**Kick-off: hydraulic iron roughneck**

We are to build a drill-floor robot that spins, makes up and breaks out drill pipe, so that nobody handles tongs at the well. It slews on a pedestal and carries its tool on an arm. Our buyer is an integrator who fits each machine to one customer's rig. Volume is 30 a year.

**Pipe work**
- Pipe from 89 to 244 mm in diameter, with threads of four to the inch.
- On the 168 mm tool joint of 127 mm pipe: make up to 70 kN m and break out at 80 kN m, over at least 35° in one bite.
- Spin 127 mm pipe at 60 rpm with 2 kN m, following 35 mm of thread travel either way.
- The rig's hoist carries the pipe. Our tool lifts a saver sub of 100 kg at most.

**Site**
- Eight M24 deck studs on a 760 mm circle, in four pairs: one pair towards the well, one opposite and one at each side, each stud 15° off its pair's middle. The well centre is 1,180 mm from the circle's centre.
- Tool centre from 1,000 to 1,850 mm off the slewing axis, for well and mousehole.
- At the well, joints lie 1.0 to 1.5 m above the deck.
- Slew through 160°. The operator's console stands beside the pedestal, and the arm must be physically unable to swing into it.
- Parked height under 2.8 m; mass under 4.5 t.

**Supply and surroundings**
- Rig oil at 175 bar, 210 at most, 80 L/min, ISO VG 46; 230 V AC at the console.
- Outdoors, with mud and wash-down. Zone 1, gas group IIB, T4.
- A stop, or loss of oil or power, must leave the arm holding its load.

**Our shop**

We are heavy steel fabricators with a machine shop. The large frames don't fit our boring mill, so their bores are cut with a portable bar. Welded frames come out a millimetre or so off size, and the design has to live with that.

---

**What the head asks of everything behind it**

The wrench sets the size of this machine. 80 kN m on a 168 mm joint is 80 / 0.084 = 950 kN of tangential force at the steel. A head that can do that, with a spinner above it, I allow at 2.1 t. The arm feels none of the torque, because one half of the wrench reacts against the other through the pipe. It only carries weight: the head and a 100 kg sub, out to full reach.

**Getting 2.1 t to the well and back**

I consider a telescopic boom on a lift column. With the pipe at 1,850 mm and the head's weight some 170 mm behind it, the head alone makes 2,100 × 9.81 × 1.68 m = 35 kN m, and over a 600 mm slide that puts 58 kN on each set of rollers, in mud. Two jointed links give reach and height from greased pins instead, so I take a boom of 1,293 mm and a forked stick of 1,116 mm, with a third axis to keep the head level.

At the normal working height the links put the pipe centre out to 2,115 mm. Inward I stop at 860 mm, where the head's tail is still about 50 mm from the boom.

At full stretch the boom has to hold about 57 kN m: head, sub, stick and its own weight. A 160/63 cylinder pulling at 175 bar gives 297 kN, and its lever there is 235 mm: 70 kN m. The elbow needs 26 kN m and its 125/56 cylinder gives 32.5 at its weakest. Two 63/28 tilt cylinders give 7 kN m, which covers a centre of gravity 0.3 m off the tilt axis. All three axes use the same 60 mm stainless pins in bronze bushes. The foot pins carry about 135 kN each, or 48 MPa on a 47 mm bush.

For slewing I buy a 14 inch worm drive on a four-point ball race. It is rated for 68 kN m of tilting and sees about 48. Accelerating the stretched arm to 9°/s in a second takes 1.5 kN m of its 6.5. A dog on the turntable meets two pegs on the fixed collar. They allow 185°, and the controller uses 181. The near end lies 60° short of the console's direction.

**Gripping hard enough**

Each tier has two opposed jaws. At rig pressure a 150 mm bore gives 309 kN, and 80 kN m would need a grip coefficient of 1.45, which no die has. So intensifiers raise the jaws to 400 bar once the dies touch. That is 707 kN each, and the coefficient falls to 0.63 with 20° vee dies. Toothed, case-hardened dies should hold that, but it needs a test. Smaller joints will not take full torque, and bare pipe must not be torqued.

A separate sliding block ahead of each cylinder would widen the head on both sides. I make the jaw the barrel of its own cylinder instead, sliding over a ram fixed to the end cap. The head stays 1,010 mm over its caps, and the tunnel walls take the torque. The jaw needs 0.05 mm of play, which a welded tunnel can't give. Behind each 9.45 mm bronze liner lies a shim, made up from 0.3 to 1.7 mm after the tunnel is measured.

Four M24 screws of class 12.9 hold each gland. On an empty throat at 420 bar they carry 742 / 4 = 186 kN each, under a preload of 280.

Each tier has two 30 mm plates, 40 mm walls, and a 60 mm wall behind the throat. The clamp force tries to open this C. In the upper tier the plain section behind the throat sees about 115 MPa at 742 kN. The throat's edge sees much more. With torque added I estimate about 300 MPa at 90 kN m, and 300 × 108 / 90 = 360 MPa at the 108 kN m peak. S355 yields at some 345, so the plates and walls of both tiers are S690QL. It yields at 650 MPa in the thickest of them, which leaves a factor of 1.8 at the peak. They cost more, and before release their preheated welds must be qualified and their fatigue life worked out. The bosses and the frame round the lower tier stay in S355.

**Turning one tier on the other**

One torque cylinder would do the work with a lever that falls to 170 mm at one end of the stroke, so 90 kN m would take 530 kN, all of it pushing the joint sideways. I use two 140/63 cylinders, one pushing while the other pulls. One lever grows as the other shrinks, and most of the thrust cancels: about 60 kN is left at 90 kN m. At 175 bar their weakest point in the 42° stroke still gives 104 kN m. A proportional valve holds breaking out to 90 in normal work and 108 at peak, and making up to 81.

The upper tier rides on a T-shaped rail of 320 mm radius in three bronze shoes. They leave 1.5 mm of lift, and a full stroke on this thread rises 6.35 × 42 / 360 = 0.74 mm. Making up sinks as far, and the tier has no room below: it needs springs to start from higher, which the model lacks.

**Spinning**

Two 450 cm³ motors each drive two rollers through a 20-tooth pinion, an idler and 22-tooth gears. At 83 rpm they take 75 L/min together and turn 127 mm pipe at 71 rpm, with 2.4 kN m before gear losses. An 80 mm cylinder presses 54 kN a side, or 136 kN summed over four rollers. For 2 kN m the rollers need a coefficient of 0.23.

Pipe from 89 to 244 mm must stay on the wrench's axis. Plain arms swing in an arc, which would carry the rollers rearward as they open, so a stay swivels each roller bogie to cancel it. Fully open, the front rollers leave nearly 20 mm a side for a 244 mm pipe to enter.

The spinner slides on a post and a rod and sits on one spring: 29 N/mm compressed by 126 mm is 3.65 kN, near its 380 kg. It can rise 46 mm and sink 91.

**Making 30 a year**

Castings would need patterns for some of the largest pieces, for 30 sets. Plate, bar and hollow section, cut and MAG-welded, suit the shop. Seats and eyes are bored after welding, the large frames in line with the portable bar. Where gears must mesh, each bogie's upper plate gets its bearing, idler and pinion seats in one set-up. Cylinder pins, rams and rollers are turned from 42CrMo4; gears are hobbed from 16MnCr5. The bridge over the wrench is shimmed at its cheeks, because two welded frames won't meet exactly.

**Oil and wires**

Bent steel pipes carry supply and return round the turret and the boom to a nine-section valve bank. Twelve hoses arch over the elbow to a block on the stick, with slack beyond it for the tilt. They are exposed there for easy replacement, but a burst would spray people on the drill floor. Guarding against that is a need I still miss. Before release these hoses, and those from the block on to the head and its 400 bar jaws, need antistatic burst-proof textile sleeves. The spacing and slack of the thicker bundles have to be worked out, and tried through the full travel of elbow and tilt. The model doesn't have the sleeves yet. Solenoids, encoder and transducers are flameproof, and so is the console's enclosure. A stop cuts the solenoids and dumps the supply; counterbalance valves and the slew brake then hold the arm.

**Assembly and service**

Pedestal, slewing drive and turret go up first, then boom and stick with their cylinders. Each jaw is built on the bench with its ram and cap, slid into its tunnel and held by ten M20 screws, and it comes out the same way. The shoes' screws are reached through six holes in the lower tier. The right torque pin comes up through a hole in the bridge, with the tier turned 8° from in line. Two jack screws lift the bridge off its dowels.

**Check against the brief**

- Pipe 89 to 244 mm: met; the open dies leave 4 mm a side at 244, and shut they reach 85.
- Break-out 80 and make-up 70 kN m: cylinder torque met, 104 kN m at the weakest point. Grip and throat stress are to be tested. At the 108 kN m peak I estimate 360 MPa at the throat's edge, against a yield of at least 650 for S690QL; strain gauges must still clear the plates and walls at that peak.
- 35° bite: met for breaking out, 42°; making up still needs the springs under the upper tier.
- Spin 60 rpm: met, 71. Spin torque 2 kN m: not shown yet; the motors' 2.4 must still cover losses in gears, valves and hoses, to be worked out. Roller grip to be tested.
- Thread travel 35 mm: met, 46 up and 91 down.
- 100 kg sub: met by the cylinders at full stretch, boom 57 of 70 kN m, elbow 26 of 32.5. The arm's stress and fatigue have yet to be calculated.
- Reach 1,000 to 1,850 mm: met, 860 to 2,115.
- Joint height 1.0 to 1.5 m at the well: met; boom −4 to 5°, elbow −5 to 11° and tilt −10 to 15° lie within the range of all three axes.
- Slew 160°, kept off the console: range met, 181° with steel stops; the pegs' strength against a run-in at 9°/s must be worked out before release.
- Studs: pattern met; 4 × 48 / (8 × 0.76) = 32 kN on the worst, for the buyer to confirm. Oil: met, 75 of 80 L/min, parts for 250 bar. 230 V: met, but with all sections working the 24 V side draws 8 + 1.6 + 1 = 10.6 A of 10, so the power supply must grow.
- Parked height 2.8 m: met, about 2.5 over the hoses.
- Mass 4.5 t: estimated at under 4, to be weighed.
- Zone 1: chosen for it, to be certified.
- Mud and wash-down: open. Jaws and roller bearings are sealed, but the electrics need IP ratings and the bare guide rail needs protection.
- Holding after a stop or a loss of supply: provided, to be proved on each machine.

design.py (build123d, millimetres) builds the pieces and their assembly, and ends with product, the parts list, where each made piece names the folder of its shop programs. Its other words: bodies: what moves as one, the first standing still; joins: how the copies of a body hold; joints: a tree, each at 0 in the pose drawn; stops: copies that meet at the end of a range; loops: pins that close a linkage; couples: gears, screws, belts and cables; springs: their two ends; cables: drawn only; order: each copy with the way it comes from, and how far; show: about six seconds of the product at work; stands: false if it is held, hung or bolted down; mounted: what a wall, door or bench holds; yearly: how many are made in a year; spec: the ratings, loads, sizes and flows of such a product; drives: what moves each axis; tools: tool points with their payload. Part 1 of 6:

FILE: design.py
"""Hydraulic iron roughneck: slewing pedestal, boom, forked stick, two-tier torque wrench, roller spinner and console."""

from math import acos, asin, atan, atan2, cos, degrees, dist, hypot, pi, radians, sin, sqrt, tan

from build123d import *


# ---------------------------------------------------------------- shop standards
SIDES = (-1, 1)  # the machine's left (-y) and right (+y) side
RUN = 0.06  # running clearance, off the shaft
PRESS = 0.06  # interference of a bush; its bore is as much oversize, and closes to size in the seat
WELD_GAP = 0.4  # a hole is this much larger than the boss welded into it
LEAD, BORE_LEAD = 1, 0.5  # lead-in chamfers
EDGE_BREAK = 0.4  # the open cut edges of plates and blocks are ground off so far at 45 degrees before paint; they are drawn square
JIG_D = 6.6  # holes by which a plate is held on the mill and in the welding jig
CLEAR = {3: 3.4, 5: 5.5, 6: 6.6, 8: 9, 10: 11, 12: 13.5, 16: 17.5, 20: 22, 24: 25}  # ISO 273 clearance holes
PITCH = {3: 0.5, 4: 0.7, 5: 0.8, 6: 1, 8: 1.25, 10: 1.5, 12: 1.75, 16: 2, 20: 2.5, 24: 3}
HEAD_D = {3: 5.5, 4: 7, 5: 8.5, 6: 10, 8: 13, 10: 16, 12: 18, 16: 24, 20: 30, 24: 36}  # ISO 4762
KEY_AF = {3: 2.5, 4: 3, 5: 4, 6: 5, 8: 6, 10: 8, 12: 10, 16: 14, 20: 17, 24: 19}
NUT_H = {20: 18, 24: 21.5}  # ISO 4032
SINK = 2.24  # ISO 10642 head, in screw diameters
NIPPLE = 10  # M10 x 1 for a DIN 71412 grease nipple
PORT, PORT_PITCH, PORT_DEPTH, PORT_FACE, OIL_WAY = 22, 1.5, 14, 30, 14  # ISO 9974 oil port M22 x 1.5 and its spot face
JAW_PORT, JAW_PORT_FACE, JAW_WAY, SPOT_DEPTH = 14, 22, 12.5, 1  # ISO 9974 oil port M14 x 1.5
JAW_HOSE, TWIN_HOSE, HOSE, LINK_HOSE, SUPPLY_HOSE = 17, 21, 24, 28, 32  # ISO 18752 compact hoses DN10 to DN20, which bend to R65, 90, 100, 120 and 150
CONSOLE_CABLE = 16

# ---------------------------------------------------------------- axes, as (x, z) in the side view
FOOT, ELBOW, WRIST = (300, 940), (-100, 2170), (-1110, 1695)
PIPE_X, PIPE_D = -1280, 127
STICK_TILT = 15  # the stick's box rises to the rear by this angle
TURN = -38

# ---------------------------------------------------------------- pedestal
FLOOR_X, FLOOR_W, FLOOR_T = -100, 920, 10
RING_D, RING_BORE, RING_T = 880, 300, 50
GUTTER_W, GUTTER_ANGLE = 50, 60  # a gap in the ring lets water and mud out of the pedestal
DECK_CIRCLE, DECK_ANGLES, DECK_STUD_L = 760, (15, 75, 105, 165, 195, 255, 285, 345), 85  # M24 deck studs
FOOT_FRONT, FOOT_REAR, FOOT_W, FOOT_T = -380, 195, 560, 30
FOOT_BOLTS = [(-335, 0), *[(x, s * 235) for x in (-335, -100, 150) for s in SIDES]]
FOOT_Z = FLOOR_T + RING_T
TUBE_D, TUBE_WALL, TUBE_H = 320, 16, 310
TUBE_Z = FOOT_Z + FOOT_T
RIB_T, RIB_W, GUSSET_W = 20, 48, 150
GUSSET_ANGLES, RIB_ANGLES = (150, 210), (30, 90, 270, 330)
COLLAR_D, COLLAR_BORE, COLLAR_T = 436, 250, 100
COLLAR_Z = TUBE_Z + TUBE_H
PILOT_H, PILOT_PLAY = 3, 0.4  # both seats of the slewing drive are milled this deep round a pilot, after welding
COLLAR_JIG, TABLE_JIG = [(x, y) for x in (-105, 105) for y in (-105, 105)], [(-110, 0), (0, -110), (0, 110), (410, -130), (410, 130)]
PEG_D, PEG_L, PEG_SEAT, PEG_Z = 50, 72, 2, 55  # slew stops
PEG_ANGLES, DOG_ANGLE = (-70, 150), 100
DOG_W, DOG_T, DOG_L = 110, 30, 205
COUPLINGS = [((605, -325, 360), (-1, 0, 0.7)), ((940, -285, 360), (-1, 0, 0.6))]  # where the supply and return hoses part, and their way there

# ---------------------------------------------------------------- slew: 14 in worm slewing drive
SLEW_Z, SLEW_H, SLEW_D, SLEW_BORE = COLLAR_Z + COLLAR_T - PILOT_H, 110, 500, 240
SLEW_OUTER_CIRCLE, SLEW_INNER_CIRCLE, SLEW_BOLTS, SLEW_RATIO = 390, 295, 18, 86
WHEEL_D, RACE_D, SLEW_THREAD = 440, 342, 36
SLEW_NIPPLES, SLEW_NIPPLE_Z, FILLER_ANGLE, FILLER_Z = (180, 210, 270), 80, 232, 60  # round the housing's skirt
FILLER, FILLER_L, FILLER_COLLAR = 30, 12, (36, 4)  # DIN 908 screw plug M30 x 1.5
WORM_X, WORM_Z, WORM_D, WORM_HALF, WORM_BOX, WORM_TUBE = 255, 53, 69.8, 200, 140, 104
MOTOR_PORTS, SPIN_PORTS = (160, 187), (175, 211)
SAE_SPIGOT, SAE_CENTRES, SAE_SHAFT, SAE_FLANGE_T = 82.55, 106.4, 32, 18  # SAE A motor flange
WORM_JOURNAL, WORM_INSET, WORM_RECESS = 50, 10, (30, 14)  # the encoder's coupling lies in a recess of the worm's end
ENCODER_D, ENCODER_L, ENCODER_FLANGE, ENCODER_FLANGE_T, ENCODER_PILOT, ENCODER_SHAFT, ENCODER_FLAT = 70, 85, 98, 8, 4, 10, 4.5
OLDHAM_D, OLDHAM_HUB, OLDHAM_DISC, OLDHAM_TONGUE, SET_SCREW_Z = 25, 14, 4, (5, 3), 9  # the disc's tongues cross: one lies in the worm's slot, one in the hub's

# ---------------------------------------------------------------- main pivots, all three of one size
PIVOT_D, PIVOT_LENGTH, PIVOT_FLANGE, PIVOT_FLANGE_T, PIVOT_CIRCLE, PIVOT_SEAT = 60, 105, 110, 16, 88, 6
GREASE_DEPTH, GREASE_Z = 90, -68
BUSH_D, BUSH_L, BUSH_FLANGE, BUSH_FLANGE_T = 72, 47, 85, 2
PIVOT_GAP = BUSH_FLANGE_T + 1  # between two welded links, with side play for their distortion
BOSS_D, BOSS_L = 120, 55
PIN_D, LUG_T, LUG_Y, PIN_HEAD, PIN_HEAD_T, ACCESS_D = 50, 25, 26, 58, 8, 66  # cylinder pins
PIN_FLAT, KEEPER = 25.5, (12, 30, PIN_HEAD_T)  # a keeper on the lug lies against a flat of the head, so only the cylinder's eye turns

# ---------------------------------------------------------------- turret
TABLE_Z, TABLE_T, TABLE_R, TABLE_BORE = SLEW_Z + SLEW_H - PILOT_H, 40, 255, 200
TABLE_SINK_D, TABLE_SINK = 26, 16  # counterbores of the screws into the slewing drive
DECK = TABLE_Z + TABLE_T
BOOM_HALF, BOOM_T = 200, 20
FORK_Y, FORK_T = BOOM_HALF + PIVOT_GAP, 25  # inner face of the plates that embrace the boom
TURRET_OUTLINE = [(-70, DECK), (390, DECK), (390, 1030, 85), (210, 1030, 85), (210, 890, 60), (70, 790, 100)]
TURRET_DRAIN = (215, 740)
WEB_T = 12
APRON_X, APRON_ANGLE, APRON_TOE, APRON_L, APRON_WINDOW = -45, 41, 90, 270, 155  # its toe stands clear of the table screws
BEAM_X, BEAM, BEAM_WALL = 305, 160, 16
BOOM_ANCHOR, TURRET_TAIL, TURRET_LUG_T, TURRET_LUG_JIG = (490, 1130), 560, 50, [(470, 700), (435, 1060), (510, 1055)]
OIL_PIPE, OIL_WALL = 30, 3
PIPE_CLAMP, CLAMP_CENTRES, CLAMP_COVER_T, CLAMP_STAGGER, SHELF_L = (30, 59, 42), 40, 3, 18, 80  # DIN 3015-1 clamps, size 4, over and under a shelf
BRACKET_X, BRACKET_Z = 60, 666
LOW_PIPE = dict(half=325, front=-320, z=BRACKET_Z - PIPE_CLAMP[2] / 2, length=440, bend=150)
HIGH_PIPE = dict(half=285, front=-285, z=BRACKET_Z + WEB_T + PIPE_CLAMP[2] / 2, length=535, bend=150)

# ---------------------------------------------------------------- boom
BOOM_OUTLINE = [(262, 822, 90), (440, 880, 110), (400, 1110, 150), (280, 1250, 200), (98, 1890, 300), (28, 2280, 100), (-205, 2280, 110), (-205, 1700, 400), (-135, 1457, 400)]
BOOM_TUBE_D, BOOM_TUBE_WALL, RING_R = 120, 25, 78
BOOM_EYE, STICK_ANCHOR, HOSE_HOLE, BOOM_GAUGE = (60, 1810), (170, 1135), (-95, 1870), (10, 1450)
HOSE_HOLE_D = 68
CLIP_AT, CLIP_T, CLIP_REACH, SENSOR_CABLE = (-165, 2075), 2, 17, 12  # holds the head's sensor cable near the elbow
FRONT_START, FRONT_ANGLE, FRONT_L = (209, 935), 122, 580
BACK_START, BACK_ANGLE, BACK_L = (84, 1950), 100, 180
WRAP_START, WRAP_TILT, WRAP_STEP, WRAP_BRACKET = (-262, 1612), 13, BOOM_T + PIPE_CLAMP[2], 250
FEED_PIPE = dict(half=250, length=470, bend=90)
RETURN_PIPE = dict(half=250, length=350, bend=90)
BANK_AT, BANK_TILT, BANK_W, BANK_H, SECTIONS, SECTION = (118, 1625), 19, 150, 100, 9, 48
BANK_L = (SECTIONS + 1) * SECTION
BANK_SCREWS = [(x, y) for y in (-12, 12 - BANK_L) for x in (60, 100)]
BANK_PORTS = [(x, -(k + 1) * SECTION) for k in range(SECTIONS) for x in (62, 62 + SECTION)]
BANK_HOSE_ANGLE = 26.5

# ---------------------------------------------------------------- stick, as (u, v) from the elbow along its box
BOX_FRONT, BOX_REAR, BOX_LOW, BOX_TOP, ROOF_END = -520, -290, -110, 165, -165
TINE_Y, TINE_T, SHOULDER_ANGLE, SHOULDER_L = 460, 15, 35, 404
FLOOR_OPENING_U, FLOOR_OPENING = -445, (140, 380)  # the tail of the bridge rises into it at full tilt
RIB_H, RIB_OUT, RIB_WALL, RIB_V, RIB_SLOPE, RIB_L = 110, 40, 5, 55, 16, 480
KNUCKLE_R = 70
ELBOW_OUTLINE = [(BOX_FRONT, BOX_LOW), (-150, BOX_LOW), (110, -130, 100), (385, -55, 20), (325, 10, 60), (140, 105, 200), (-100, BOX_TOP, 100), (BOX_FRONT, BOX_TOP)]
TAIL_HOLE, STICK_EYE, TILT_ANCHOR = (190, -20), (-210, -140), (-572, 20)
TILT_BOSS_D, TILT_EYE_W, TILT_GAP = 80, 20, 22
TILT_PIN_D, TILT_PIN_L, TILT_FLANGE, TILT_FLANGE_T, TILT_SCREWS = 25, 63, 56, 6, [(0, s * 20.5) for s in SIDES]
TILT_LUG_R, TILT_LUG_T, TILT_LUG_FOOT, TILT_BLOCK = 32, 15, 40, (35, 60)  # an inner lug makes a fork for each eye
STICK_LUG_JIG = [(-250, 130), (-245, -60)]
BLOCK_AT, BLOCK_U, BLOCK_Y, BLOCK_H, BLOCK_STEP = (-395, -160), 100, 310, 70, 22
BLOCK_PORTS = [((-25, 20)[k % 2], (k - 5.5) * BLOCK_STEP, (48, 20)[k % 2]) for k in range(12)]  # top port x, y; front port z
BLOCK_SCREWS = [(0, s * 143) for s in SIDES]

# ---------------------------------------------------------------- wrench, about the pipe's axis
LOWER_Z, UPPER_Z, TIER_GAP, TIER_T, FRAME_T = 1060, 1350, 190, 30, 20
TIER_H = TIER_GAP + 2 * TIER_T
THROAT, TUNNEL, WALL_T, CAP_Y = 130, 100.5, 40, 445
FACE_X, WELD_LEDGE, PLATE_END = -TUNNEL - WALL_T, 18, CAP_Y - 2  # the caps bear on the walls alone
NOSE_T, NOSE_END, NOSE_SLOPE, NOSE_CHAMFER, NOSE_ROOT = 90, 198, 18, 20, 20  # at 90 kN m a jaw presses on the front wall's nose with 660 kN
WELD_BEVEL = TIER_T - 3  # the front wall covers the plates' edges; its bevels are filled flush by full-penetration welds, sealed by an 8 fillet in the tunnel
REAR_WALL_Y, BACK_W, BACK_T = 110, 320, 60  # the rear walls lap the throat wall, and carry the jaws' force round the throat with it; 15 fillets, 8 in the tunnel
CAP_W, CAP_T, CAP_SEAT, CAP_EAR = 280, 60, 52, (15, 76)
CAP_BOLTS = [(s * (TUNNEL + WALL_T / 2), k * 40) for s in SIDES for k in range(-2, 3)]
POCKET_L, POCKET_W, POCKET_DEPTH, POCKET_Y = 115, 32, 10, 38
# Each jaw is the barrel of its own cylinder and slides between bronze liners, over a ram that is fixed to the cap: the walls take the torque
CLAMP_BORE, CLAMP_ROD, CLAMP_STROKE, PISTON_L, SPIGOT = 150, 110, 100, 60, 10
BLOCK_W, BLOCK_HIGH, HOLDER_T = 180, 184, 60
JAW_L = HOLDER_T + PISTON_L + CLAMP_STROKE + SPIGOT
GLAND, GLAND_SEAT, GLAND_BOSS, GLAND_SCREWS = (176, 180, 50), 26, 158, [(sx * 69, sy * 71) for sx in SIDES for sy in SIDES]  # four M24 hold the whole 742 kN on an empty throat
LINER_PLAY, LINER_H, LINER_END = 0.05, 170, CAP_Y - 5
LINER_SHIM_T = 1  # the shim behind each liner is made up to suit, 0.3 to 1.7 in steps of 0.05, once its tunnel is welded and measured: it sets the jaw's play
LINER_T, LINER_SCREWS, LINER_NIPPLES, LINER_SINK = TUNNEL - BLOCK_W / 2 - LINER_PLAY - LINER_SHIM_T, (265, 350), {-1: 237, 1: 187}, 4
RAM_SEAT, RAM_SCREWS = 5, [(-15, s * POCKET_Y) for s in SIDES]  # the cap is tightened with its jaw drawn back, so that the liners centre the ram
RAM_WAYS, RAM_WAY, CAP_WAY, PORT_Z, PORT_SEAL = [(29, s * 20) for s in SIDES], 19, 16, 25, (20, 2.5)  # one way shuts the jaw, the other opens it; the ram's foot covers their 90 Shore rings by 5
FACE_SEAL, FACE_CORD, METAL_GAP, SEAL_SQUEEZE = 158, 3.5, 0.7, 1  # piston and rod run on their wear bands, clear of the steel
BAND_T, BAND_PLAY = 2.5, 0.15  # the bands have three times the liners' play, so a jaw lies on its liners before it bears on its ram
ROD_GROOVES = {"Rod band": (CLAMP_ROD + 2 * (BAND_T + BAND_PLAY), -6, 20), "Rod seal": (125, 20, 11), "Wiper": (122, 38, 8)}  # floor diameter, start, width
PISTON_GROOVES = {"Piston band": (CLAMP_BORE - 2 * (BAND_T + BAND_PLAY), (13, 43), 12), "Piston seal": (134.5, (29,), 10)}  # floor diameter, starts, width
DIE_W, DIE_H, DIE_T, DIE_VEE, DIE_TEETH, TOOTH = 110, 140, 18, 20, 9, 6
DOVETAIL_W, DOVETAIL_H, DOVETAIL_ANGLE = 70, 10, 60
JAW_OPEN = CAP_Y - 2 - GLAND[2] - JAW_L  # the die's seat with the jaw drawn back
JAW_SHUT = PIPE_D / 2 / cos(radians(DIE_VEE)) + DIE_T
GUARD_Y, GUARD_W, GUARD_T, GUARD_SCREWS = 450, 105, 12, [(-40, -60), (-40, 60)]
SHIELD_Y, SHIELD, SHIELD_T = 320, (150, 160), 2
SHIELD_SCREWS = [(sx * 65, sy * 70) for sx in SIDES for sy in SIDES]
CENTRING_SCREWS = [(s * 60, 0) for s in SIDES]
POST_X, POST_Y, POST_L, POST_W, POST_WALL, POST_HEAD_T = 355, 535, 200, 120, 10, 60
FRAME_X, FRAME_Y = POST_X + POST_L / 2, POST_Y + POST_W / 2
LOWER_TOP = LOWER_Z + TIER_H / 2
BRIDGE_Z, BRIDGE_T, BRIDGE_FRONT = 1485, 25, 150
BRIDGE_TOP = BRIDGE_Z + BRIDGE_T
POST_BOLTS, CHEEK_BOLTS = (-65, 65), (-30, 30)
SHIM_T, JACK_AT, JACK_BOSS, JACK_Z = 3, (385, 567), (60, 80), BRIDGE_Z + 147  # the jack screws lift the bridge off its dowels
CHEEK_Y = FRAME_Y + SHIM_T  # the gap at each post is shimmed to suit
# The upper tier runs on a T rail in three greased shoes, which open downward and hook under its head
TRACK_R, TRACK_END, TRACK_T, TRACK_HEAD, TRACK_NECK, TRACK_NECK_H = 320, 111, 29.6, 60, 40, 16
TRACK_SCREWS, TRACK_DOWELS = (-102, -80, -46, -15, 15, 46, 80, 102), (-91, -30, 30, 91)
SHOE_W, SHOE_T, SHOE_ARC, SHOE_ANGLES, SHOE_PLAY, SHOE_LIFT = 120, 36, 58, (-40, 19, 78), 0.6, 1.5  # the tier may rise with the thread
INNER_ROW, OUTER_ROW = TRACK_R - 45, TRACK_R + 45
SHOE_SCREWS, SHOE_DOWELS, SHOE_NIPPLE = [(r, s * a) for r, a in ((INNER_ROW, 14), (OUTER_ROW, 19)) for s in SIDES], [(INNER_ROW, 0), (OUTER_ROW, 12)], 18
# Within the stroke, each screw and dowel of a shoe comes over one of these holes through the lower tier; freed, the shoe slides off the rail's end
KEY_HOLES, KEY_HOLE_D = [(r, k * a) for r, a in ((INNER_ROW, 53), (OUTER_ROW, 58)) for k in (-1, 0, 1)], 24
SINK_12_D, SINK_12 = 19, 14  # counterbore of the M12 screws in the shoes
DOWEL, DOWEL_L, DOWEL_SEAT, DOWEL_PRESS = 16, 40, 21, 0.03  # ISO 2338 and ISO 8735
# One torque cylinder pushes while the other pulls, and the sum of their levers peaks at mid-stroke
TORQUE_EYES, TORQUE_ANCHORS, TORQUE_EYE_W = [(230, -240), (230, 265)], [(672, -335), (790, -32)], 50
TORQUE_FLANGE_T, EYE_BOSS_D, ANCHOR_D, ANCHOR_WALL, ANCHOR_SEAT = 7, 100, 120, 35, 80  # the pins are of the main pivots' size
LOWER_REAR = [(FRAME_X + 12, -470, 40), (735, -402, 80), (895, 0, 80), (FRAME_X + 12, 330, 100)]  # the left anchor stands out a little behind its post, to leave its cylinder room
PIN_WAY_D, PIN_WAY_TURN = 120, -8  # with the upper tier turned so far and the spinner lifted on its float, the right torque pin is drawn up through the bridge
HOSE_WAY_AT, HOSE_WAY = (545, -140), (110, 150)
TAIL_WINDOW = [(485, -290, 30), (600, -240, 40), (700, -130, 40), (680, 40, 40), (485, 200, 30)]  # the windows pass hoses and mud
SIDE_WINDOWS, SIDE_WINDOW = [(320, s * 385) for s in SIDES], (170, 120, 45)
CORNER_BAR = (355, -375)
HANGER_Y, HANGER_T, HANGER_BOSS_D, HANGER_BOSS_L, HORN = 425, 30, 110, 50, (200, 1862)
TIE_BAR, TIE_BAR_D, TIE_BAR_L, CHEEK_T = (237, 1570), 70, 172, 20
MANIFOLD, MANIFOLD_SCREWS = (130, 280, 100), [(-30, s * 120) for s in SIDES]  # it stands over the hose way
HEAD_GAUGE, NAME_PLATE_Z = (520, 1355), 1315

# ---------------------------------------------------------------- spinner
ROLLER_D, ROLLER_X, ROLLER_H, ROLLER_BORE = 120, 75, 141, 40
FLUTES, FLUTE_MODULE, ROLLER_GAP, ROLLER_RECESS = 36, 3, 2, 12.5  # the rollers stay as tempered, 30 HRC, and don't mark the pipe
FLUTE_HELIX = -degrees(acos(FLUTES * FLUTE_MODULE / (ROLLER_D - 2 * FLUTE_MODULE)))  # left-handed
BOGIE_Y = sqrt(((PIPE_D + ROLLER_D) / 2) ** 2 - ROLLER_X**2)
BOGIE_LOW, BOGIE_HIGH, BOGIE_T, BOGIE_EAR, BOGIE_HINGE, PILLAR_X = 1770, 1945, 30, 44, (80, 182), -150
BEARING, BEARING_DEPTH, END_PLAY = (35, 72, 28), 23, 0.2  # sealed spherical roller bearing BS2-2207-2RS, let in from outside against a shoulder
SPACER_D, GEAR_HEX, HEX_PLAY = 46, 30, 0.12  # spacers and washers clamp roller and gear together with the inner rings; the gear sits on a hexagon
PIPE_HOLLOW = (0, -65, -42)  # in every plate of a bogie; an 89 pipe stays 3 clear
BEARING_SHOULDER, BOGIE_JIG = 62, [(0, 10), (0, 100)]
BEARING_FIT, KEY_DEPTH, HUB_SEAT = 0.02, 5, 3.3  # m5 journals; DIN 6885 key seats in shaft and hub
MODULE, GEAR_TEETH, PINION_TEETH, GEAR_W, PINION_W, GEAR_HUB, BACKLASH = 4, 22, 20, 60, 76, 2, 0.3
IDLER_Y = sqrt((MODULE * GEAR_TEETH) ** 2 - ROLLER_X**2)
PINION_Y = IDLER_Y + MODULE * (GEAR_TEETH + PINION_TEETH) / 2
CASE_Z, CASE_H, LID_T, IDLER_SPIGOT = BOGIE_HIGH + BOGIE_T, 79.6, 20, 25  # the case is ground on both faces
CASE_SCREWS = [(0, -14), (-100, 64), (100, 64), (0, 203)]
CASE_DOWELS = [(s * 66, 85) for s in SIDES]  # they locate the case on its bogie and the lid on the case, and take the motor's torque
DOWEL_SLOT, DOWEL_SLIDE = DOWEL + 0.04, 1  # in bogie and lid the second dowel lies in a slot so wide, and may stand so far off either way along the line to the first
SLOT_ENDS = [(CASE_DOWELS[1][0] + s * DOWEL_SLIDE, CASE_DOWELS[1][1]) for s in SIDES]
SEAT_PRESS, LID_NIPPLE = 0.04, (45, 25)  # N7 seats of the outer rings; the gears run in grease, their case bedded in sealant
PINION_HUB, PINION_BUSH_D, MOTOR_SHOULDER, MOTOR_SHAFT_L = 50, 58, 10, 56  # the pinion runs on its motor's shaft and in a bush
SPLINE_TEETH, SPLINE_D, SPLINE_ROOT, SPLINE_L = 14, 31.75, 27, 40  # ANSI B92.1 12/24 spline of the motor, its flanks straight
HINGE_D, HINGE_BUSH_D, HINGE_BUSH_L, HINGE_FLANGE_T, SLEEVE_D, SLEEVE_H = 40, 48, 38, 1.5, 65, 234
HINGE_GAP = HINGE_FLANGE_T + 0.5  # with side play
ARM_T, ARM_PIVOT, ARM_TAIL = 25, (340, 250), (500, 270)
STAY_ROOT, STAY_TIP, STAY_EAR = (455, 121), (165, 135), 32  # the stay swivels its bogie so that four rollers meet any pipe from 89 to 244 within 1 of the axis
STAY_PIN_D, STAY_SPIGOT, STAY_PRESS, STAY_BUSH_D, STAY_GAP = 30, 25, 0.04, 34, 1  # a stay is two links, over and under the plates
LINK_ARM, LINK_INSET = 70, 20  # the cross link's cranks stand square to it at mid-range, so both arms open alike
LINK_BUSH, LINK_EYE = (45, 25, 20), 34  # rubber-bonded bushes let the arms follow a pipe that stands off centre
STUD_D, STUD_SEAT, STUD_PRESS, STUD_COLLAR, STUD_COLLAR_T, STUD_PLAY = 25, 24, 0.05, 32, 1.5, 0.5  # the cross link's pins
ARM_HINGE = (BOGIE_HINGE[0], BOGIE_Y + BOGIE_HINGE[1])
ARM_LOW, ARM_HIGH = BOGIE_LOW - HINGE_GAP, BOGIE_LOW + SLEEVE_H + HINGE_GAP
ARM_WEB_X, ARM_WEB_Y, SPIN_EYE_W = (165, 445), 302, ARM_HIGH - ARM_LOW - 2  # the cylinder's eyes are cross tubes that span the arms
STAY_T, STAY_W, LINK_W = 15, 50, 40
SPRING_X, ROD_X, SPRING_OD, SPRING_WIRE, SPRING_COILS, SPRING_FREE = 250, 400, 120, 14, 11, 455  # the spring carries the spinner, 380 kg, clear of both stops
STAND_Z, STAND_T, STAND_RIB_Y, SEAT_D, SEAT_T, SEAT_NOSE = 1580, 30, 70, 200, 35, 25
SPRING_Z, CARRIER_TOP = STAND_Z + STAND_T + SEAT_T, BOGIE_LOW + SLEEVE_H - BOGIE_T
GUIDE_Z, GUIDE_H, GUIDE_D = 1763, 339, 90
YOKE_Z, YOKE_T, YOKE_SOCKET = 2150, 60, 20

# ---------------------------------------------------------------- bought cylinders
BOOM_CYLINDER = dict(bore=160, od=184, rod=63, stroke=345, shut=695, pin=PIN_D, eye=110, wide=50, neck=85, valve=200, hose=HOSE)
STICK_CYLINDER = dict(bore=125, od=145, rod=56, stroke=405, shut=852, pin=PIN_D, eye=104, wide=50, neck=110, valve=520, hose=HOSE)
TILT_CYLINDER = dict(bore=63, od=73, rod=28, stroke=195, shut=395, pin=TILT_PIN_D, eye=52, wide=TILT_EYE_W, neck=55, valve=110, hose=TWIN_HOSE)
TORQUE_CYLINDER = dict(bore=140, od=160, rod=63, stroke=210, shut=444, pin=PIVOT_D, eye=120, wide=TORQUE_EYE_W, neck=70, valve=125, hose=TWIN_HOSE, valve_angle=35)
SPIN_CYLINDER = dict(bore=80, od=95, rod=45, stroke=160, shut=418, pin=HINGE_D, eye=74, wide=SPIN_EYE_W, neck=70, valve=190, hose=HOSE)
STUB = 25  # length of a hose stub on a bought unit

# ---------------------------------------------------------------- console and test pipe
CONSOLE_AT, CONSOLE_YAW, CONSOLE_TILT = (75, -1400), -50, 18
LEG_X, LEG_W, LEG_D, LEG_TOP, STRUT_L, SKID_H, STAND_WALL = 203, 70, 50, 695, 600, 40, 3
SKID_FRONT, SKID_REAR, RAIL = -170, 330, 40
SKID_BOLT = 25  # from each end of a skid to its M12 deck screw: unbolted, the console would tip
LID_W, LID_H, BOX_RIM, BOX_WALL, BOX_DEPTH, RIM_T, PANEL_Z = 510, 680, 28, 12, 200, 18, 230
BOX_MIDDLE = 335  # up the struts
LID_SCREWS = [(x * 100, s * 326) for x in range(-2, 3) for s in SIDES] + [(s * 241, y * 95) for y in range(-3, 4) for s in SIDES]
BOX_SCREWS = [(sx * LEG_X, sy * 220) for sx in SIDES for sy in SIDES]
WINDOW_Y, WINDOW, PANE_T = 175, (280, 178), 15
LAND, BED_T, RETAINER_W, RETAINER_T = 15, 1.5, 32, 5  # the pane is cemented behind the lid, where pressure seats it, and clamped by a frame; IEC 60079-1 asks a land of 10
RETAINER_SCREWS, SCREEN_DEPTH = [(sx * 80, sy * 113) for sx in SIDES for sy in SIDES], 25
BUTTON_HOLE, BUTTON_STEP = 30, 73
SELECTORS = [(k * BUTTON_STEP, -5) for k in range(-2, 3)] + [(-BUTTON_STEP, -85)]
STOP_BUTTONS = [(-2 * BUTTON_STEP, -85), (0, -85)]
GREEN_BUTTON, RED_BUTTON, YELLOW_BUTTON = [(k * BUTTON_STEP, -205) for k in (-2, -1, 0)]
JOG_BUTTONS = [(102 + dx, -140 + dy) for dx, dy in ((0, 50), (-50, 0), (50, 0), (0, -50))]
BUTTONS = [*SELECTORS, *STOP_BUTTONS, GREEN_BUTTON, RED_BUTTON, YELLOW_BUTTON, *JOG_BUTTONS]
GLANDS, GLAND_Z = (95, -225), 120
CHASSIS, CHASSIS_T, CHASSIS_Z = (380, 560), 4, 25
CHASSIS_SCREWS = [(sx * 175, sy * 265) for sx in SIDES for sy in SIDES]
MODULES = {"supply": (-115, 170, 90, 125, 110), "plc": (15, 170, 140, 100, 75), "relay": (130, 170, 45, 100, 110), "terminals": (0, -225, 300, 45, 34), "breaker": (-115, 55, 85, 36, 70)}  # x, y, size
MODULE_EAR, SCREEN_EAR, WALL_THREAD = 4, 3, 9
SCREEN_SCREWS = [(sx * 165, sy * 70) for sx in SIDES for sy in SIDES]
BOX_EARTH, LID_EARTH, LUG = (-150, 130), (-190, -275), 1  # y and z on the hinge wall; x and y in the lid; a ring terminal's thickness
BOARD, BOARD_T, BOARD_AT, STANDOFF_H = (100, 150), 1.6, [(k * 115, -60) for k in (-1, 0, 1)], 10
BOARD_PLUGS = {"supply": (-28, 62), "inputs": (12, 62), "outputs": (0, -60)}
BOARD_HOLES = [(sx * 45, sy * 70) for sx in SIDES for sy in SIDES]
PIPE_PLATE_X, PIPE_PLATE_W, PIPE_FLANGE, PIPE_FLANGE_T, PIPE_TOP = -1360, 830, 320, 12, 2500


# ================================================================ geometry helpers
def polar(r, angle, centre=(0, 0)):
    return centre[0] + r * cos(radians(angle)), centre[1] + r * sin(radians(angle))


def circle_of(d, count, start=0):
    return [polar(d / 2, start + 360 * k / count) for k in range(count)]


def turned(p, angle):
    return polar(hypot(*p), degrees(atan2(p[1], p[0])) + angle)


def shifted(p, by):
    return p[0] + by[0], p[1] + by[1]


def heading(a, b):
    return degrees(atan2(b[1] - a[1], b[0] - a[0]))


def closed(bends):
    """The face inside a chain of (entry, crown, exit) arcs and plain corners, joined by straight lines."""
    edges = []
    for (entry, crown, leave), (following, _, _) in zip(bends, bends[1:] + bends[:1]):
        if crown:
            edges.append(Edge.make_three_point_arc(entry, crown, leave))
        if dist(leave, following) > 1e-6:
            edges.append(Edge.make_line(leave, following))
    return Face(Wire(edges))


def outline(corners):
    """A plate outline through corners (x, y) or (x, y, radius), anticlockwise."""
    bends = []
    for before, (x, y, *radius), after in zip(corners[-1:] + corners[:-1], corners, corners[1:] + corners[:1]):
        back, on = heading((x, y), before), heading((x, y), after)
        half = ((on - back + 180) % 360 - 180) / 2
        r = radius[0] if radius else 0
        leg, inset = r / abs(tan(radians(half))), r / abs(sin(radians(half))) - r
        bends.append((polar(leg, back, (x, y)), r and polar(inset, back + half, (x, y)), polar(leg, on, (x, y))))
    return closed(bends)


def wrap(*circles):
    """A plate outline drawn taut round circles (x, y, radius), anticlockwise; radius 0 is a corner, a negative one a hollow."""
    normals = [heading(a, b) - degrees(acos((a[2] - b[2]) / dist(a[:2], b[:2]))) for a, b in zip(circles, circles[1:] + circles[:1])]
    bends = []
    for (x, y, r), entry, leave in zip(circles, normals[-1:] + normals[:-1], normals):
        sweep = (leave - entry) % 360 - 360 * (r < 0)
        bends.append((polar(r, entry, (x, y)), r and polar(r, entry + sweep / 2, (x, y)), polar(r, leave, (x, y))))
    return closed(bends)


def half_section(profile):
    """The face of a turned piece's (radius, z) profile, in the XZ plane."""
    return Face(Wire.make_polygon([(r, 0, z) for r, z in profile]))


def sleeve_profile(od, bore, length, outer=LEAD, inner=LEAD):
    """A plain ring with chamfered edges, standing on z = 0."""
    r, b = od / 2, bore / 2
    points = [(b + inner, length), (r - outer, length), (r, length - outer), (r, outer), (r - outer, 0), (b + inner, 0), (b, inner), (b, length - inner)]
    return list(dict.fromkeys(points))


def gear_section(teeth, module=MODULE, helix=0):
    """An involute gear with a tooth on +x, 20 degrees pressure angle."""
    pitch = module * teeth / 2 / cos(radians(helix))
    base, tip, root = pitch * cos(atan(tan(radians(20)) / cos(radians(helix)))), pitch + module, pitch - 1.25 * module
    involute = lambda r: degrees(tan(acos(base / r)) - acos(base / r))
    half = lambda r: 90 / teeth - degrees(BACKLASH / 2 / pitch) + involute(pitch) - involute(max(r, base))
    blend = 0.45 * module
    foot = max(base, root + blend)
    root_fillet = [(root + blend * (1 - cos(a)), half(foot) + degrees(blend * (1 - sin(a)) / root)) for a in (0, pi / 4, pi / 2)]
    flank = [(r, half(r)) for r in (foot, (foot + tip) / 2, tip)]
    arcs = []
    for k in range(teeth):
        for s in SIDES:
            arcs += [[polar(r, 360 * k / teeth + s * angle) for r, angle in arc[::-s]] for arc in (root_fillet, flank)[::-s]]
    return closed(arcs)


def drill(points, d, z, depth=None, up=False):
    """Holes along z from the face at z, downward unless up; through if no depth is given."""
    with Locations(*[Pos(x, y, z) * Rot(180 * up, 0, 0) for x, y in points]):
        Cylinder(d / 2, depth or 1000, align=(Align.CENTER, Align.CENTER, Align.MAX), mode=Mode.SUBTRACT)


def tap(points, d, z, depth, up=False):
    """Blind threads of that depth, their core holes three pitches deeper."""
    drill(points, d, z, depth, up)
    drill(points, d - PITCH[d], z, depth + 3 * PITCH[d], up)


def countersink(points, d, z, up=False):
    """Through holes for ISO 10642 screws, their heads flush with the face at z."""
    with Locations(*[Pos(x, y, z) * Rot(180 * up, 0, 0) for x, y in points]):
        CounterSinkHole(CLEAR[d] / 2, SINK * d / 2, counter_sink_angle=90)


def groove(inner, outer, z, width):
    """A ring groove about the z axis between two diameters, from z upward."""
    revolve(half_section([(inner / 2, z), (outer / 2, z), (outer / 2, z + width), (inner / 2, z + width)]), Axis.Z, mode=Mode.SUBTRACT)


def bore(points, d, z, floor=0, up=False):
    """Machined bores between the face at z and floor, with a lead-in at each open end; a floor other than 0 is blind."""
    r, s = d / 2, -1 if up else 1
    end = [(r, floor)] if floor else [(r, BORE_LEAD), (r + BORE_LEAD, 0)]
    for x, y in points:
        revolve(Pos(x, y) * half_section([(0, z), (r + BORE_LEAD, z), (r, z - s * BORE_LEAD), *end, (0, floor)]), Axis((x, y, 0), (0, 0, 1)), mode=Mode.SUBTRACT)


def on_stick(p):
    """A point of the side view, as (u, v) on the stick."""
    return turned((p[0] - ELBOW[0], p[1] - ELBOW[1]), -STICK_TILT)


def off_stick(p):
    return shifted(turned(p, STICK_TILT), ELBOW)


UP = (Align.CENTER, Align.CENTER, Align.MIN)
DOWN = (Align.CENTER, Align.CENTER, Align.MAX)


# ================================================================ pedestal
DECK_HOLES = [polar(DECK_CIRCLE / 2, a) for a in DECK_ANGLES]


def make_floor_plate():
    with BuildPart() as plate:
        with BuildSketch():
            RectangleRounded(FLOOR_W, FLOOR_W, 10)
            with Locations(DECK_HOLES):
                Circle(15, mode=Mode.SUBTRACT)
        extrude(amount=FLOOR_T)
    return plate.part


def make_adapter_ring():
    with BuildPart() as ring:
        with BuildSketch():
            Circle(RING_D / 2)
            Circle(RING_BORE / 2, mode=Mode.SUBTRACT)
            with Locations(Rot(0, 0, GUTTER_ANGLE)):
                Rectangle(RING_D, GUTTER_W, align=(Align.MIN, Align.CENTER), mode=Mode.SUBTRACT)
        extrude(amount=RING_T)
        drill(DECK_HOLES, CLEAR[24], RING_T)
        drill([(x - FLOOR_X, y) for x, y in FOOT_BOLTS], 24, RING_T)
    return ring.part


def make_pedestal_foot():
    with BuildPart() as foot:
        with BuildSketch():
            with Locations(((FOOT_FRONT + FOOT_REAR) / 2, 0)):
                RectangleRounded(FOOT_REAR - FOOT_FRONT, FOOT_W, 25)
            Circle(100, mode=Mode.SUBTRACT)  # vent and drain
        extrude(amount=FOOT_T)
        drill(FOOT_BOLTS, CLEAR[24], FOOT_T)
    return foot.part


def make_pedestal_tube():
    with BuildPart() as tube:
        with BuildSketch():
            Circle(TUBE_D / 2)
            Circle(TUBE_D / 2 - TUBE_WALL, mode=Mode.SUBTRACT)
        extrude(amount=TUBE_H)
    return tube.part


def make_gusset():
    with BuildPart() as gusset:
        extrude(outline([(15, 0), (GUSSET_W, 0), (GUSSET_W, 20), (35, TUBE_H), (15, TUBE_H), (0, TUBE_H - 15), (0, 15)]), RIB_T)
    return gusset.part


def make_pedestal_rib():
    with BuildPart() as rib:
        extrude(outline([(15, 0), (RIB_W, 0), (RIB_W, TUBE_H), (15, TUBE_H), (0, TUBE_H - 15), (0, 15)]), RIB_T)
    return rib.part


SLEW_OUTER_HOLES, SLEW_INNER_HOLES = circle_of(SLEW_OUTER_CIRCLE, SLEW_BOLTS), circle_of(SLEW_INNER_CIRCLE, SLEW_BOLTS, 10)
PEG_SEATS = [Rot(0, 0, a) * Pos(COLLAR_D / 2 - PEG_SEAT, 0, PEG_Z) * Rot(0, 90, 0) for a in PEG_ANGLES]


def make_collar():
    with BuildPart() as collar:
        with BuildSketch():
            Circle(COLLAR_D / 2)
            Circle(COLLAR_BORE / 2, mode=Mode.SUBTRACT)
            with Locations([Rot(0, 0, a) * Pos(COLLAR_D / 2 - PEG_SEAT, 0) for a in PEG_ANGLES]):
                Rectangle(PEG_D, 2 * PEG_D, align=(Align.MIN, Align.CENTER), mode=Mode.SUBTRACT)  # flats for the stop pegs
        extrude(amount=COLLAR_T)
        groove(RACE_D - PILOT_PLAY, COLLAR_D + 2, COLLAR_T - PILOT_H, PILOT_H)
        drill(SLEW_OUTER_HOLES, CLEAR[16], COLLAR_T)
        drill(COLLAR_JIG, JIG_D, COLLAR_T)
        with Locations(PEG_SEATS):
            tap([(0, 0)], 20, 0, 34)
    return collar.part


STOP_PEG = sleeve_profile(PEG_D - 0.5, CLEAR[20], PEG_L, inner=0)


def make_stop_peg():
    with BuildPart() as peg:
        revolve(half_section(STOP_PEG), Axis.Z)
    return peg.part


# ================================================================ slewing drive, motors and encoder (bought)
def worm_end(s):
    """The face at one end of the worm, z outward, in the housing's frame."""
    return Pos(WORM_X, s * WORM_HALF, WORM_Z) * Rot(-90 * s, 0, 0)


SAE_HOLES = [(s * SAE_CENTRES / 2, 0) for s in SIDES]
ENCODER_HOLES, ENCODER_SOCKET = [(0, s * 42) for s in SIDES], (ENCODER_D / 2 + 20, 0, 60)
DISC_Z = -WORM_INSET - WORM_RECESS[1]  # the coupling's sizes run from the housing's end
HUB_Z = DISC_Z + OLDHAM_DISC


def make_slew_wheel():
    r, race = WHEEL_D / 2, RACE_D / 2
    with BuildPart() as wheel:
        revolve(half_section([(race, 0), (r - 5, 0), (r - 5, 20), (r, 25), (r, 85), (r - 5, 90), (race, 90), (race, 60), (race + 10, 50), (race, 40)]), Axis.Z)
        drill(SLEW_OUTER_HOLES, 16, 0, SLEW_THREAD, up=True)
    return wheel.part


SLEW_NIPPLE_SEATS = [Rot(0, 0, a) * Pos(SLEW_D / 2, 0, SLEW_NIPPLE_Z) * Rot(0, 90, 0) for a in SLEW_NIPPLES]
FILLER_SEAT = Rot(0, 0, FILLER_ANGLE) * Pos(SLEW_D / 2 - SPOT_DEPTH, 0, FILLER_Z) * Rot(0, 90, 0)


def make_slew_housing():
    r, race, skirt = SLEW_D / 2, RACE_D / 2 - 0.1, WHEEL_D / 2 + 3
    with BuildPart() as housing:
        with Locations((0, 0, 12)):
            Cylinder(r, SLEW_H - 12, align=UP)
        with BuildSketch(Plane(worm_end(-1))):
            RectangleRounded(WORM_BOX, WORM_TUBE, 25)
        extrude(amount=-2 * WORM_HALF)
        Cylinder(skirt, 92, align=UP, mode=Mode.SUBTRACT)
        revolve(half_section([(0, 10), (race, 10), (race, 40), (race + 10, 50), (race, 60), (race, 92), (0, 92)]), Axis.Z)
        drill([(0, 0)], SLEW_BORE, SLEW_H)
        drill(SLEW_INNER_HOLES, 16, SLEW_H, SLEW_THREAD)
        with Locations(worm_end(1)):
            drill([(0, 0)], WORM_JOURNAL + 0.1, 0)
            drill([(0, 0)], WORM_D + 4, -40, 2 * WORM_HALF - 80)
            drill([(0, 0)], SAE_SPIGOT, 0, 8)
            drill(SAE_HOLES, 12, 0, 26)
        with Locations(worm_end(-1)):
            drill(ENCODER_HOLES, 6, 0, 14)
        with Locations(SLEW_NIPPLE_SEATS):
            drill([(0, 0)], NIPPLE, 0, 10)
            drill([(0, 0)], NIPPLE - 1, 0, r - skirt + 1)
        with Locations(FILLER_SEAT):
            drill([(0, 0)], FILLER_COLLAR[0] + 2, SPOT_DEPTH, SPOT_DEPTH)
            drill([(0, 0)], FILLER, 0, r - skirt + 1)
    return housing.part


def make_filler_plug():
    d, high = FILLER_COLLAR
    with BuildPart() as plug:
        Cylinder(d / 2, high, align=UP)
        Cylinder(FILLER / 2, FILLER_L, align=DOWN)
        hexagon(17, high - 7.5, 7.5, Mode.SUBTRACT)
    return plug.part


def tongue(z, angle, mode=Mode.ADD):
    """A tongue of the Oldham coupling, or its slot, from z upward."""
    with Locations(Pos(0, 0, z) * Rot(0, 0, angle)):
        Box(WORM_RECESS[0] if mode == Mode.SUBTRACT else OLDHAM_D - 1, *OLDHAM_TONGUE, align=UP, mode=mode)


def make_slew_worm():
    end, r = WORM_HALF - WORM_INSET, WORM_JOURNAL / 2
    with BuildPart() as worm:
        revolve(half_section([(0, -end), (r, -end), (r, 30.1 - end), (WORM_D / 2, 30.1 - end), (WORM_D / 2, end - 30.1), (r, end - 30.1), (r, end), (0, end)]), Axis.Z)
        drill([(0, 0)], SAE_SHAFT, end, 45)
        with Locations((SAE_SHAFT / 2, 0, end)):
            Box(6.6, 10, 90, mode=Mode.SUBTRACT)
        drill([(0, 0)], WORM_RECESS[0], -end, WORM_RECESS[1], up=True)
        tongue(WORM_RECESS[1] - end, 0, Mode.SUBTRACT)
    return worm.part


def make_slew_motor():
    with BuildPart() as motor:
        extrude(wrap((*SAE_HOLES[0], 15), (0, -1, 46), (*SAE_HOLES[1], 15), (0, 1, 46)), SAE_FLANGE_T)
        revolve(half_section([(0, -6), (SAE_SPIGOT / 2, -6), (SAE_SPIGOT / 2, 18), (42, 18), (42, 110), (46, 115), (46, 150), (42, 155), (42, 200), (0, 200)]), Axis.Z)
        with Locations([Pos(0, -40, z) * Rot(90, 0, 0) for z in MOTOR_PORTS]):
            Cylinder(HOSE / 2, STUB + 2, align=UP)
        drill(SAE_HOLES, CLEAR[12], SAE_FLANGE_T)
        drill([(0, 0)], 40.1, 40)
        drill([(0, 0)], 60.1, 90, 50)
    return motor.part


def make_spin_motor():
    with BuildPart() as motor:
        with BuildSketch():
            RectangleRounded(140, 126, 14)
        extrude(amount=65)
        revolve(half_section([(0, -6), (SAE_SPIGOT / 2, -6), (SAE_SPIGOT / 2, 65), (62, 65), (62, 75), (46, 87), (46, 100), (64, 110), (64, 163), (60, 167), (60, 171), (64, 175), (64, 217), (52, 237), (52, 247), (0, 247)]), Axis.Z)
        with BuildSketch(Plane.XY.offset(SAE_FLANGE_T)):
            with Locations([(s * (SAE_CENTRES / 2 + 20), 0) for s in SIDES]):
                RectangleRounded(72, 64, 16)
        extrude(amount=65 - SAE_FLANGE_T, mode=Mode.SUBTRACT)  # room for the flange's bolts and their spanner
        with Locations((55, 0, sum(SPIN_PORTS) / 2)):
            Box(40, 70, 76)
        with Locations([Pos(75, 0, z) * Rot(0, 90, 0) for z in SPIN_PORTS]):
            Cylinder(TWIN_HOSE / 2, STUB, align=UP)
        with Locations(Pos(-55, 0, 190) * Rot(0, -90, 0)):
            Cylinder(18, 30, align=UP)  # case drain plug
        with Locations([(*p, 247) for p in circle_of(76, 4, 45)]):
            Cylinder(9, 8, align=UP)
        drill(SAE_HOLES, CLEAR[12], SAE_FLANGE_T)
        drill([(0, 0)], 40.1, 40)
        drill([(0, 0)], 60.1, 90, 50)
    return motor.part


def motor_shaft_profile(d, length):
    tip = -MOTOR_SHOULDER - length
    return [(0, tip), (d / 2, tip), (d / 2, -MOTOR_SHOULDER), (20, -MOTOR_SHOULDER), (20, 40.1), (30, 40.1), (30, 89.9), (0, 89.9)]


def make_slew_motor_shaft():
    length = 40
    with BuildPart() as shaft:
        revolve(half_section(motor_shaft_profile(SAE_SHAFT, length)), Axis.Z)
        with Locations((SAE_SHAFT / 2, 0, -MOTOR_SHOULDER - length / 2)):
            Box(6, 10, length - 8)  # DIN 6885 key, supplied with the motor
    return shaft.part


def spline(play=0):
    """The corners of the spin motor's spline, a tooth on +x; the hub's is larger by its play."""
    root, tip, wider = SPLINE_ROOT / 2 + play, SPLINE_D / 2 + play, degrees(play / SPLINE_D)
    flank = ((root, 9.4), (tip - 0.25, 4.6), (tip, 3))  # radius and half the tooth's angle there
    return [polar(r, 360 * k / SPLINE_TEETH + s * (a + wider)) for k in range(SPLINE_TEETH) for s in SIDES for r, a in flank[::-s]]


def make_spin_motor_shaft():
    with BuildPart() as shaft:
        revolve(half_section(motor_shaft_profile(SPLINE_ROOT - 1, MOTOR_SHAFT_L - SPLINE_L)), Axis.Z)
        extrude(Pos(0, 0, -MOTOR_SHOULDER - MOTOR_SHAFT_L) * outline(spline()), SPLINE_L)
    return shaft.part


def make_encoder():
    with BuildPart() as encoder:
        Cylinder(ENCODER_FLANGE / 2, ENCODER_FLANGE_T, align=UP)
        Cylinder(ENCODER_D / 2, ENCODER_L, align=UP)
        Cylinder(WORM_JOURNAL / 2, ENCODER_PILOT, align=DOWN)
        with Locations(Pos(*ENCODER_SOCKET) * Rot(0, 90, 0)):
            Cylinder(10, 25, align=DOWN)  # cable gland
        drill(ENCODER_HOLES, CLEAR[6], ENCODER_FLANGE_T)
        drill([(0, 0)], ENCODER_SHAFT + 0.1, 12)
        drill([(0, 0)], 40, 20, 8)
    return encoder.part


def make_encoder_shaft():
    r, tip = ENCODER_SHAFT / 2, HUB_Z + OLDHAM_TONGUE[1] + 0.5
    with BuildPart() as shaft:
        revolve(half_section([(0, tip), (r, tip), (r, 12.1), (19, 12.1), (19, 19.9), (0, 19.9)]), Axis.Z)
        with Locations((ENCODER_FLAT, 0, -ENCODER_PILOT - 1)):
            Box(r, ENCODER_SHAFT, OLDHAM_HUB, align=(Align.MIN, Align.CENTER, Align.MAX), mode=Mode.SUBTRACT)
    return shaft.part


SET_SCREW_SEAT = Pos(OLDHAM_D / 2, 0, SET_SCREW_Z) * Rot(0, 90, 0)


def make_coupling_hub():
    with BuildPart() as hub:
        Cylinder(OLDHAM_D / 2, OLDHAM_HUB, align=UP)
        drill([(0, 0)], ENCODER_SHAFT, OLDHAM_HUB)
        tongue(0, 90, Mode.SUBTRACT)
        with Locations(SET_SCREW_SEAT):
            drill([(0, 0)], 4, 0, OLDHAM_D / 2)
    return hub.part


def make_coupling_disc():
    with BuildPart() as disc:
        Cylinder(OLDHAM_D / 2, OLDHAM_DISC, align=UP)
        tongue(-OLDHAM_TONGUE[1], 0)
        tongue(OLDHAM_DISC, 90)
    return disc.part

# ================================================================ main pivots and cylinder pins
PIVOT_HOLES = circle_of(PIVOT_CIRCLE, 4, 45)
ANCHOR_TOP = UPPER_Z - TORQUE_EYE_W / 2 - 1
PIVOT_PIN, TILT_PIN = (PIVOT_D, PIVOT_FLANGE, PIVOT_FLANGE_T, PIVOT_LENGTH), (TILT_PIN_D, TILT_FLANGE, TILT_FLANGE_T, TILT_PIN_L)
TORQUE_PIN, ANCHOR_PIN = ((PIVOT_D, PIVOT_FLANGE, TORQUE_FLANGE_T, length) for length in (TIER_H - 2, BRIDGE_TOP - ANCHOR_TOP + ANCHOR_SEAT - 5))


def flanged_pin_profile(d, flange_d, flange_t, length):
    r, flange = (d - RUN) / 2, flange_d / 2
    return [(0, flange_t), (flange - LEAD, flange_t), (flange, flange_t - LEAD), (flange, 0), (r, 0), (r, 2 * LEAD - length), (r - 2 * LEAD, -length), (0, -length)]


def make_pivot_pin():
    with BuildPart() as pin:
        revolve(half_section(flanged_pin_profile(*PIVOT_PIN)), Axis.Z)
        drill(PIVOT_HOLES, CLEAR[10], PIVOT_FLANGE_T, PIVOT_FLANGE_T)
        drill(PIVOT_HOLES, 18, PIVOT_FLANGE_T, PIVOT_FLANGE_T - PIVOT_SEAT)
        drill([(0, 0)], NIPPLE, PIVOT_FLANGE_T, 10)
        drill([(0, 0)], 9, PIVOT_FLANGE_T, GREASE_DEPTH)
        with Locations(Pos(0, 0, GREASE_Z) * Rot(0, 90, 0)):
            Cylinder(3, PIVOT_D, align=UP, mode=Mode.SUBTRACT)
    return pin.part


def make_flush_pin(size, holes, screw, puller=0):
    """A pin whose thin flange takes countersunk screws; a puller's thread draws it."""
    with BuildPart() as pin:
        revolve(half_section(flanged_pin_profile(*size)), Axis.Z)
        countersink(holes, screw, size[2])
        if puller:
            tap([(0, 0)], puller, size[2], 2 * puller)
    return pin.part


def make_torque_pin():
    return make_flush_pin(TORQUE_PIN, PIVOT_HOLES, 8, puller=12)


def make_anchor_pin():
    return make_flush_pin(ANCHOR_PIN, PIVOT_HOLES, 8)


def make_tilt_pin():
    return make_flush_pin(TILT_PIN, TILT_SCREWS, 5)


def bush_profile(bore, od, length, flange, flange_t):
    b, r = (bore + PRESS) / 2, (od + PRESS) / 2
    return [(b + 0.5, flange_t), (flange / 2, flange_t), (flange / 2, 0), (r, 0), (r, LEAD - length), (r - LEAD, -length), (b + 0.5, -length), (b, 0.5 - length), (b, flange_t - 0.5)]


PIVOT_BUSH = bush_profile(PIVOT_D, BUSH_D, BUSH_L, BUSH_FLANGE, BUSH_FLANGE_T)
HINGE_BUSH = bush_profile(HINGE_D, HINGE_BUSH_D, HINGE_BUSH_L, 58, HINGE_FLANGE_T)
PINION_BUSH = bush_profile(PINION_HUB, PINION_BUSH_D, BOGIE_T, 68, HINGE_FLANGE_T)


def make_pivot_bush():
    with BuildPart() as bush:
        revolve(half_section(PIVOT_BUSH), Axis.Z)
    return bush.part


def make_hinge_bush():
    with BuildPart() as bush:
        revolve(half_section(HINGE_BUSH), Axis.Z)
    return bush.part


def make_pinion_bush():
    with BuildPart() as bush:
        revolve(half_section(PINION_BUSH), Axis.Z)
    return bush.part


def make_ring(od, bore, length):
    """A sawn length of thick tube, its bore chamfered."""
    with BuildPart() as ring:
        revolve(half_section(sleeve_profile(od, bore, length, outer=0)), Axis.Z)
    return ring.part


def make_pivot_boss():
    with BuildPart() as boss:
        add(make_ring(BOSS_D, PIVOT_D, BOSS_L))
        drill(PIVOT_HOLES, 10, BOSS_L, 24)
        drill(PIVOT_HOLES, 10 - PITCH[10], BOSS_L, 29)
    return boss.part


def nipple_seat(od, z):
    return Pos(od / 2, 0, z) * Rot(0, 90, 0)


def make_seated_tube(od, wall, length, seat, depth, nipple_z=0):
    """A tube with a bush seat bored in each end, and a grease nipple between them if its height is given."""
    r, bore, s = od / 2, od / 2 - wall, seat / 2
    end = [(bore, depth), (s, depth), (s, 0.5), (s + 0.5, 0), (r, 0)]
    with BuildPart() as tube:
        revolve(half_section(end + [(x, length - z) for x, z in end[::-1]]), Axis.Z)
        if nipple_z:
            with Locations(nipple_seat(od, nipple_z)):
                drill([(0, 0)], NIPPLE, 0, od / 2)
    return tube.part


BOOM_TUBE = (BOOM_TUBE_D, BOOM_TUBE_WALL, 2 * BOOM_HALF, BUSH_D, BUSH_L + 2)
GUIDE_TUBE = (GUIDE_D, 10, GUIDE_H, BUSH_D, BUSH_L + 2, GUIDE_H - BUSH_L - 20)
HINGE_TUBE = (SLEEVE_D, 10, SLEEVE_H, HINGE_BUSH_D, HINGE_BUSH_L + 2, SLEEVE_H / 2)


def make_boom_tube():
    return make_seated_tube(*BOOM_TUBE)


def headed_pin_profile(d, length):
    r, head = (d - RUN) / 2, PIN_HEAD / 2
    return [(0, PIN_HEAD_T), (head - LEAD, PIN_HEAD_T), (head, PIN_HEAD_T - LEAD), (head, 0), (r, 0), (r, 2 * LEAD - length), (r - 2 * LEAD, -length), (0, -length)]


def stay_pin_profile():
    """Under its head it is pressed into the upper link; its end washer clamps the lower link against its shoulder."""
    seat, journal, spigot, shoulder = (STAY_PIN_D + STAY_PRESS) / 2, (STAY_PIN_D - RUN) / 2, (STAY_SPIGOT - RUN) / 2, -STAY_T - BOGIE_T - 2 * STAY_GAP
    head, end = headed_pin_profile(STAY_PIN_D, 0)[:4], shoulder - STAY_T + 0.3
    shank = [(seat, 0), (seat, -STAY_T), (journal, -STAY_T - STAY_GAP), (journal, shoulder + BORE_LEAD), (journal - BORE_LEAD, shoulder)]
    return head + shank + [(spigot, shoulder), (spigot, end + LEAD), (spigot - LEAD, end), (0, end)]
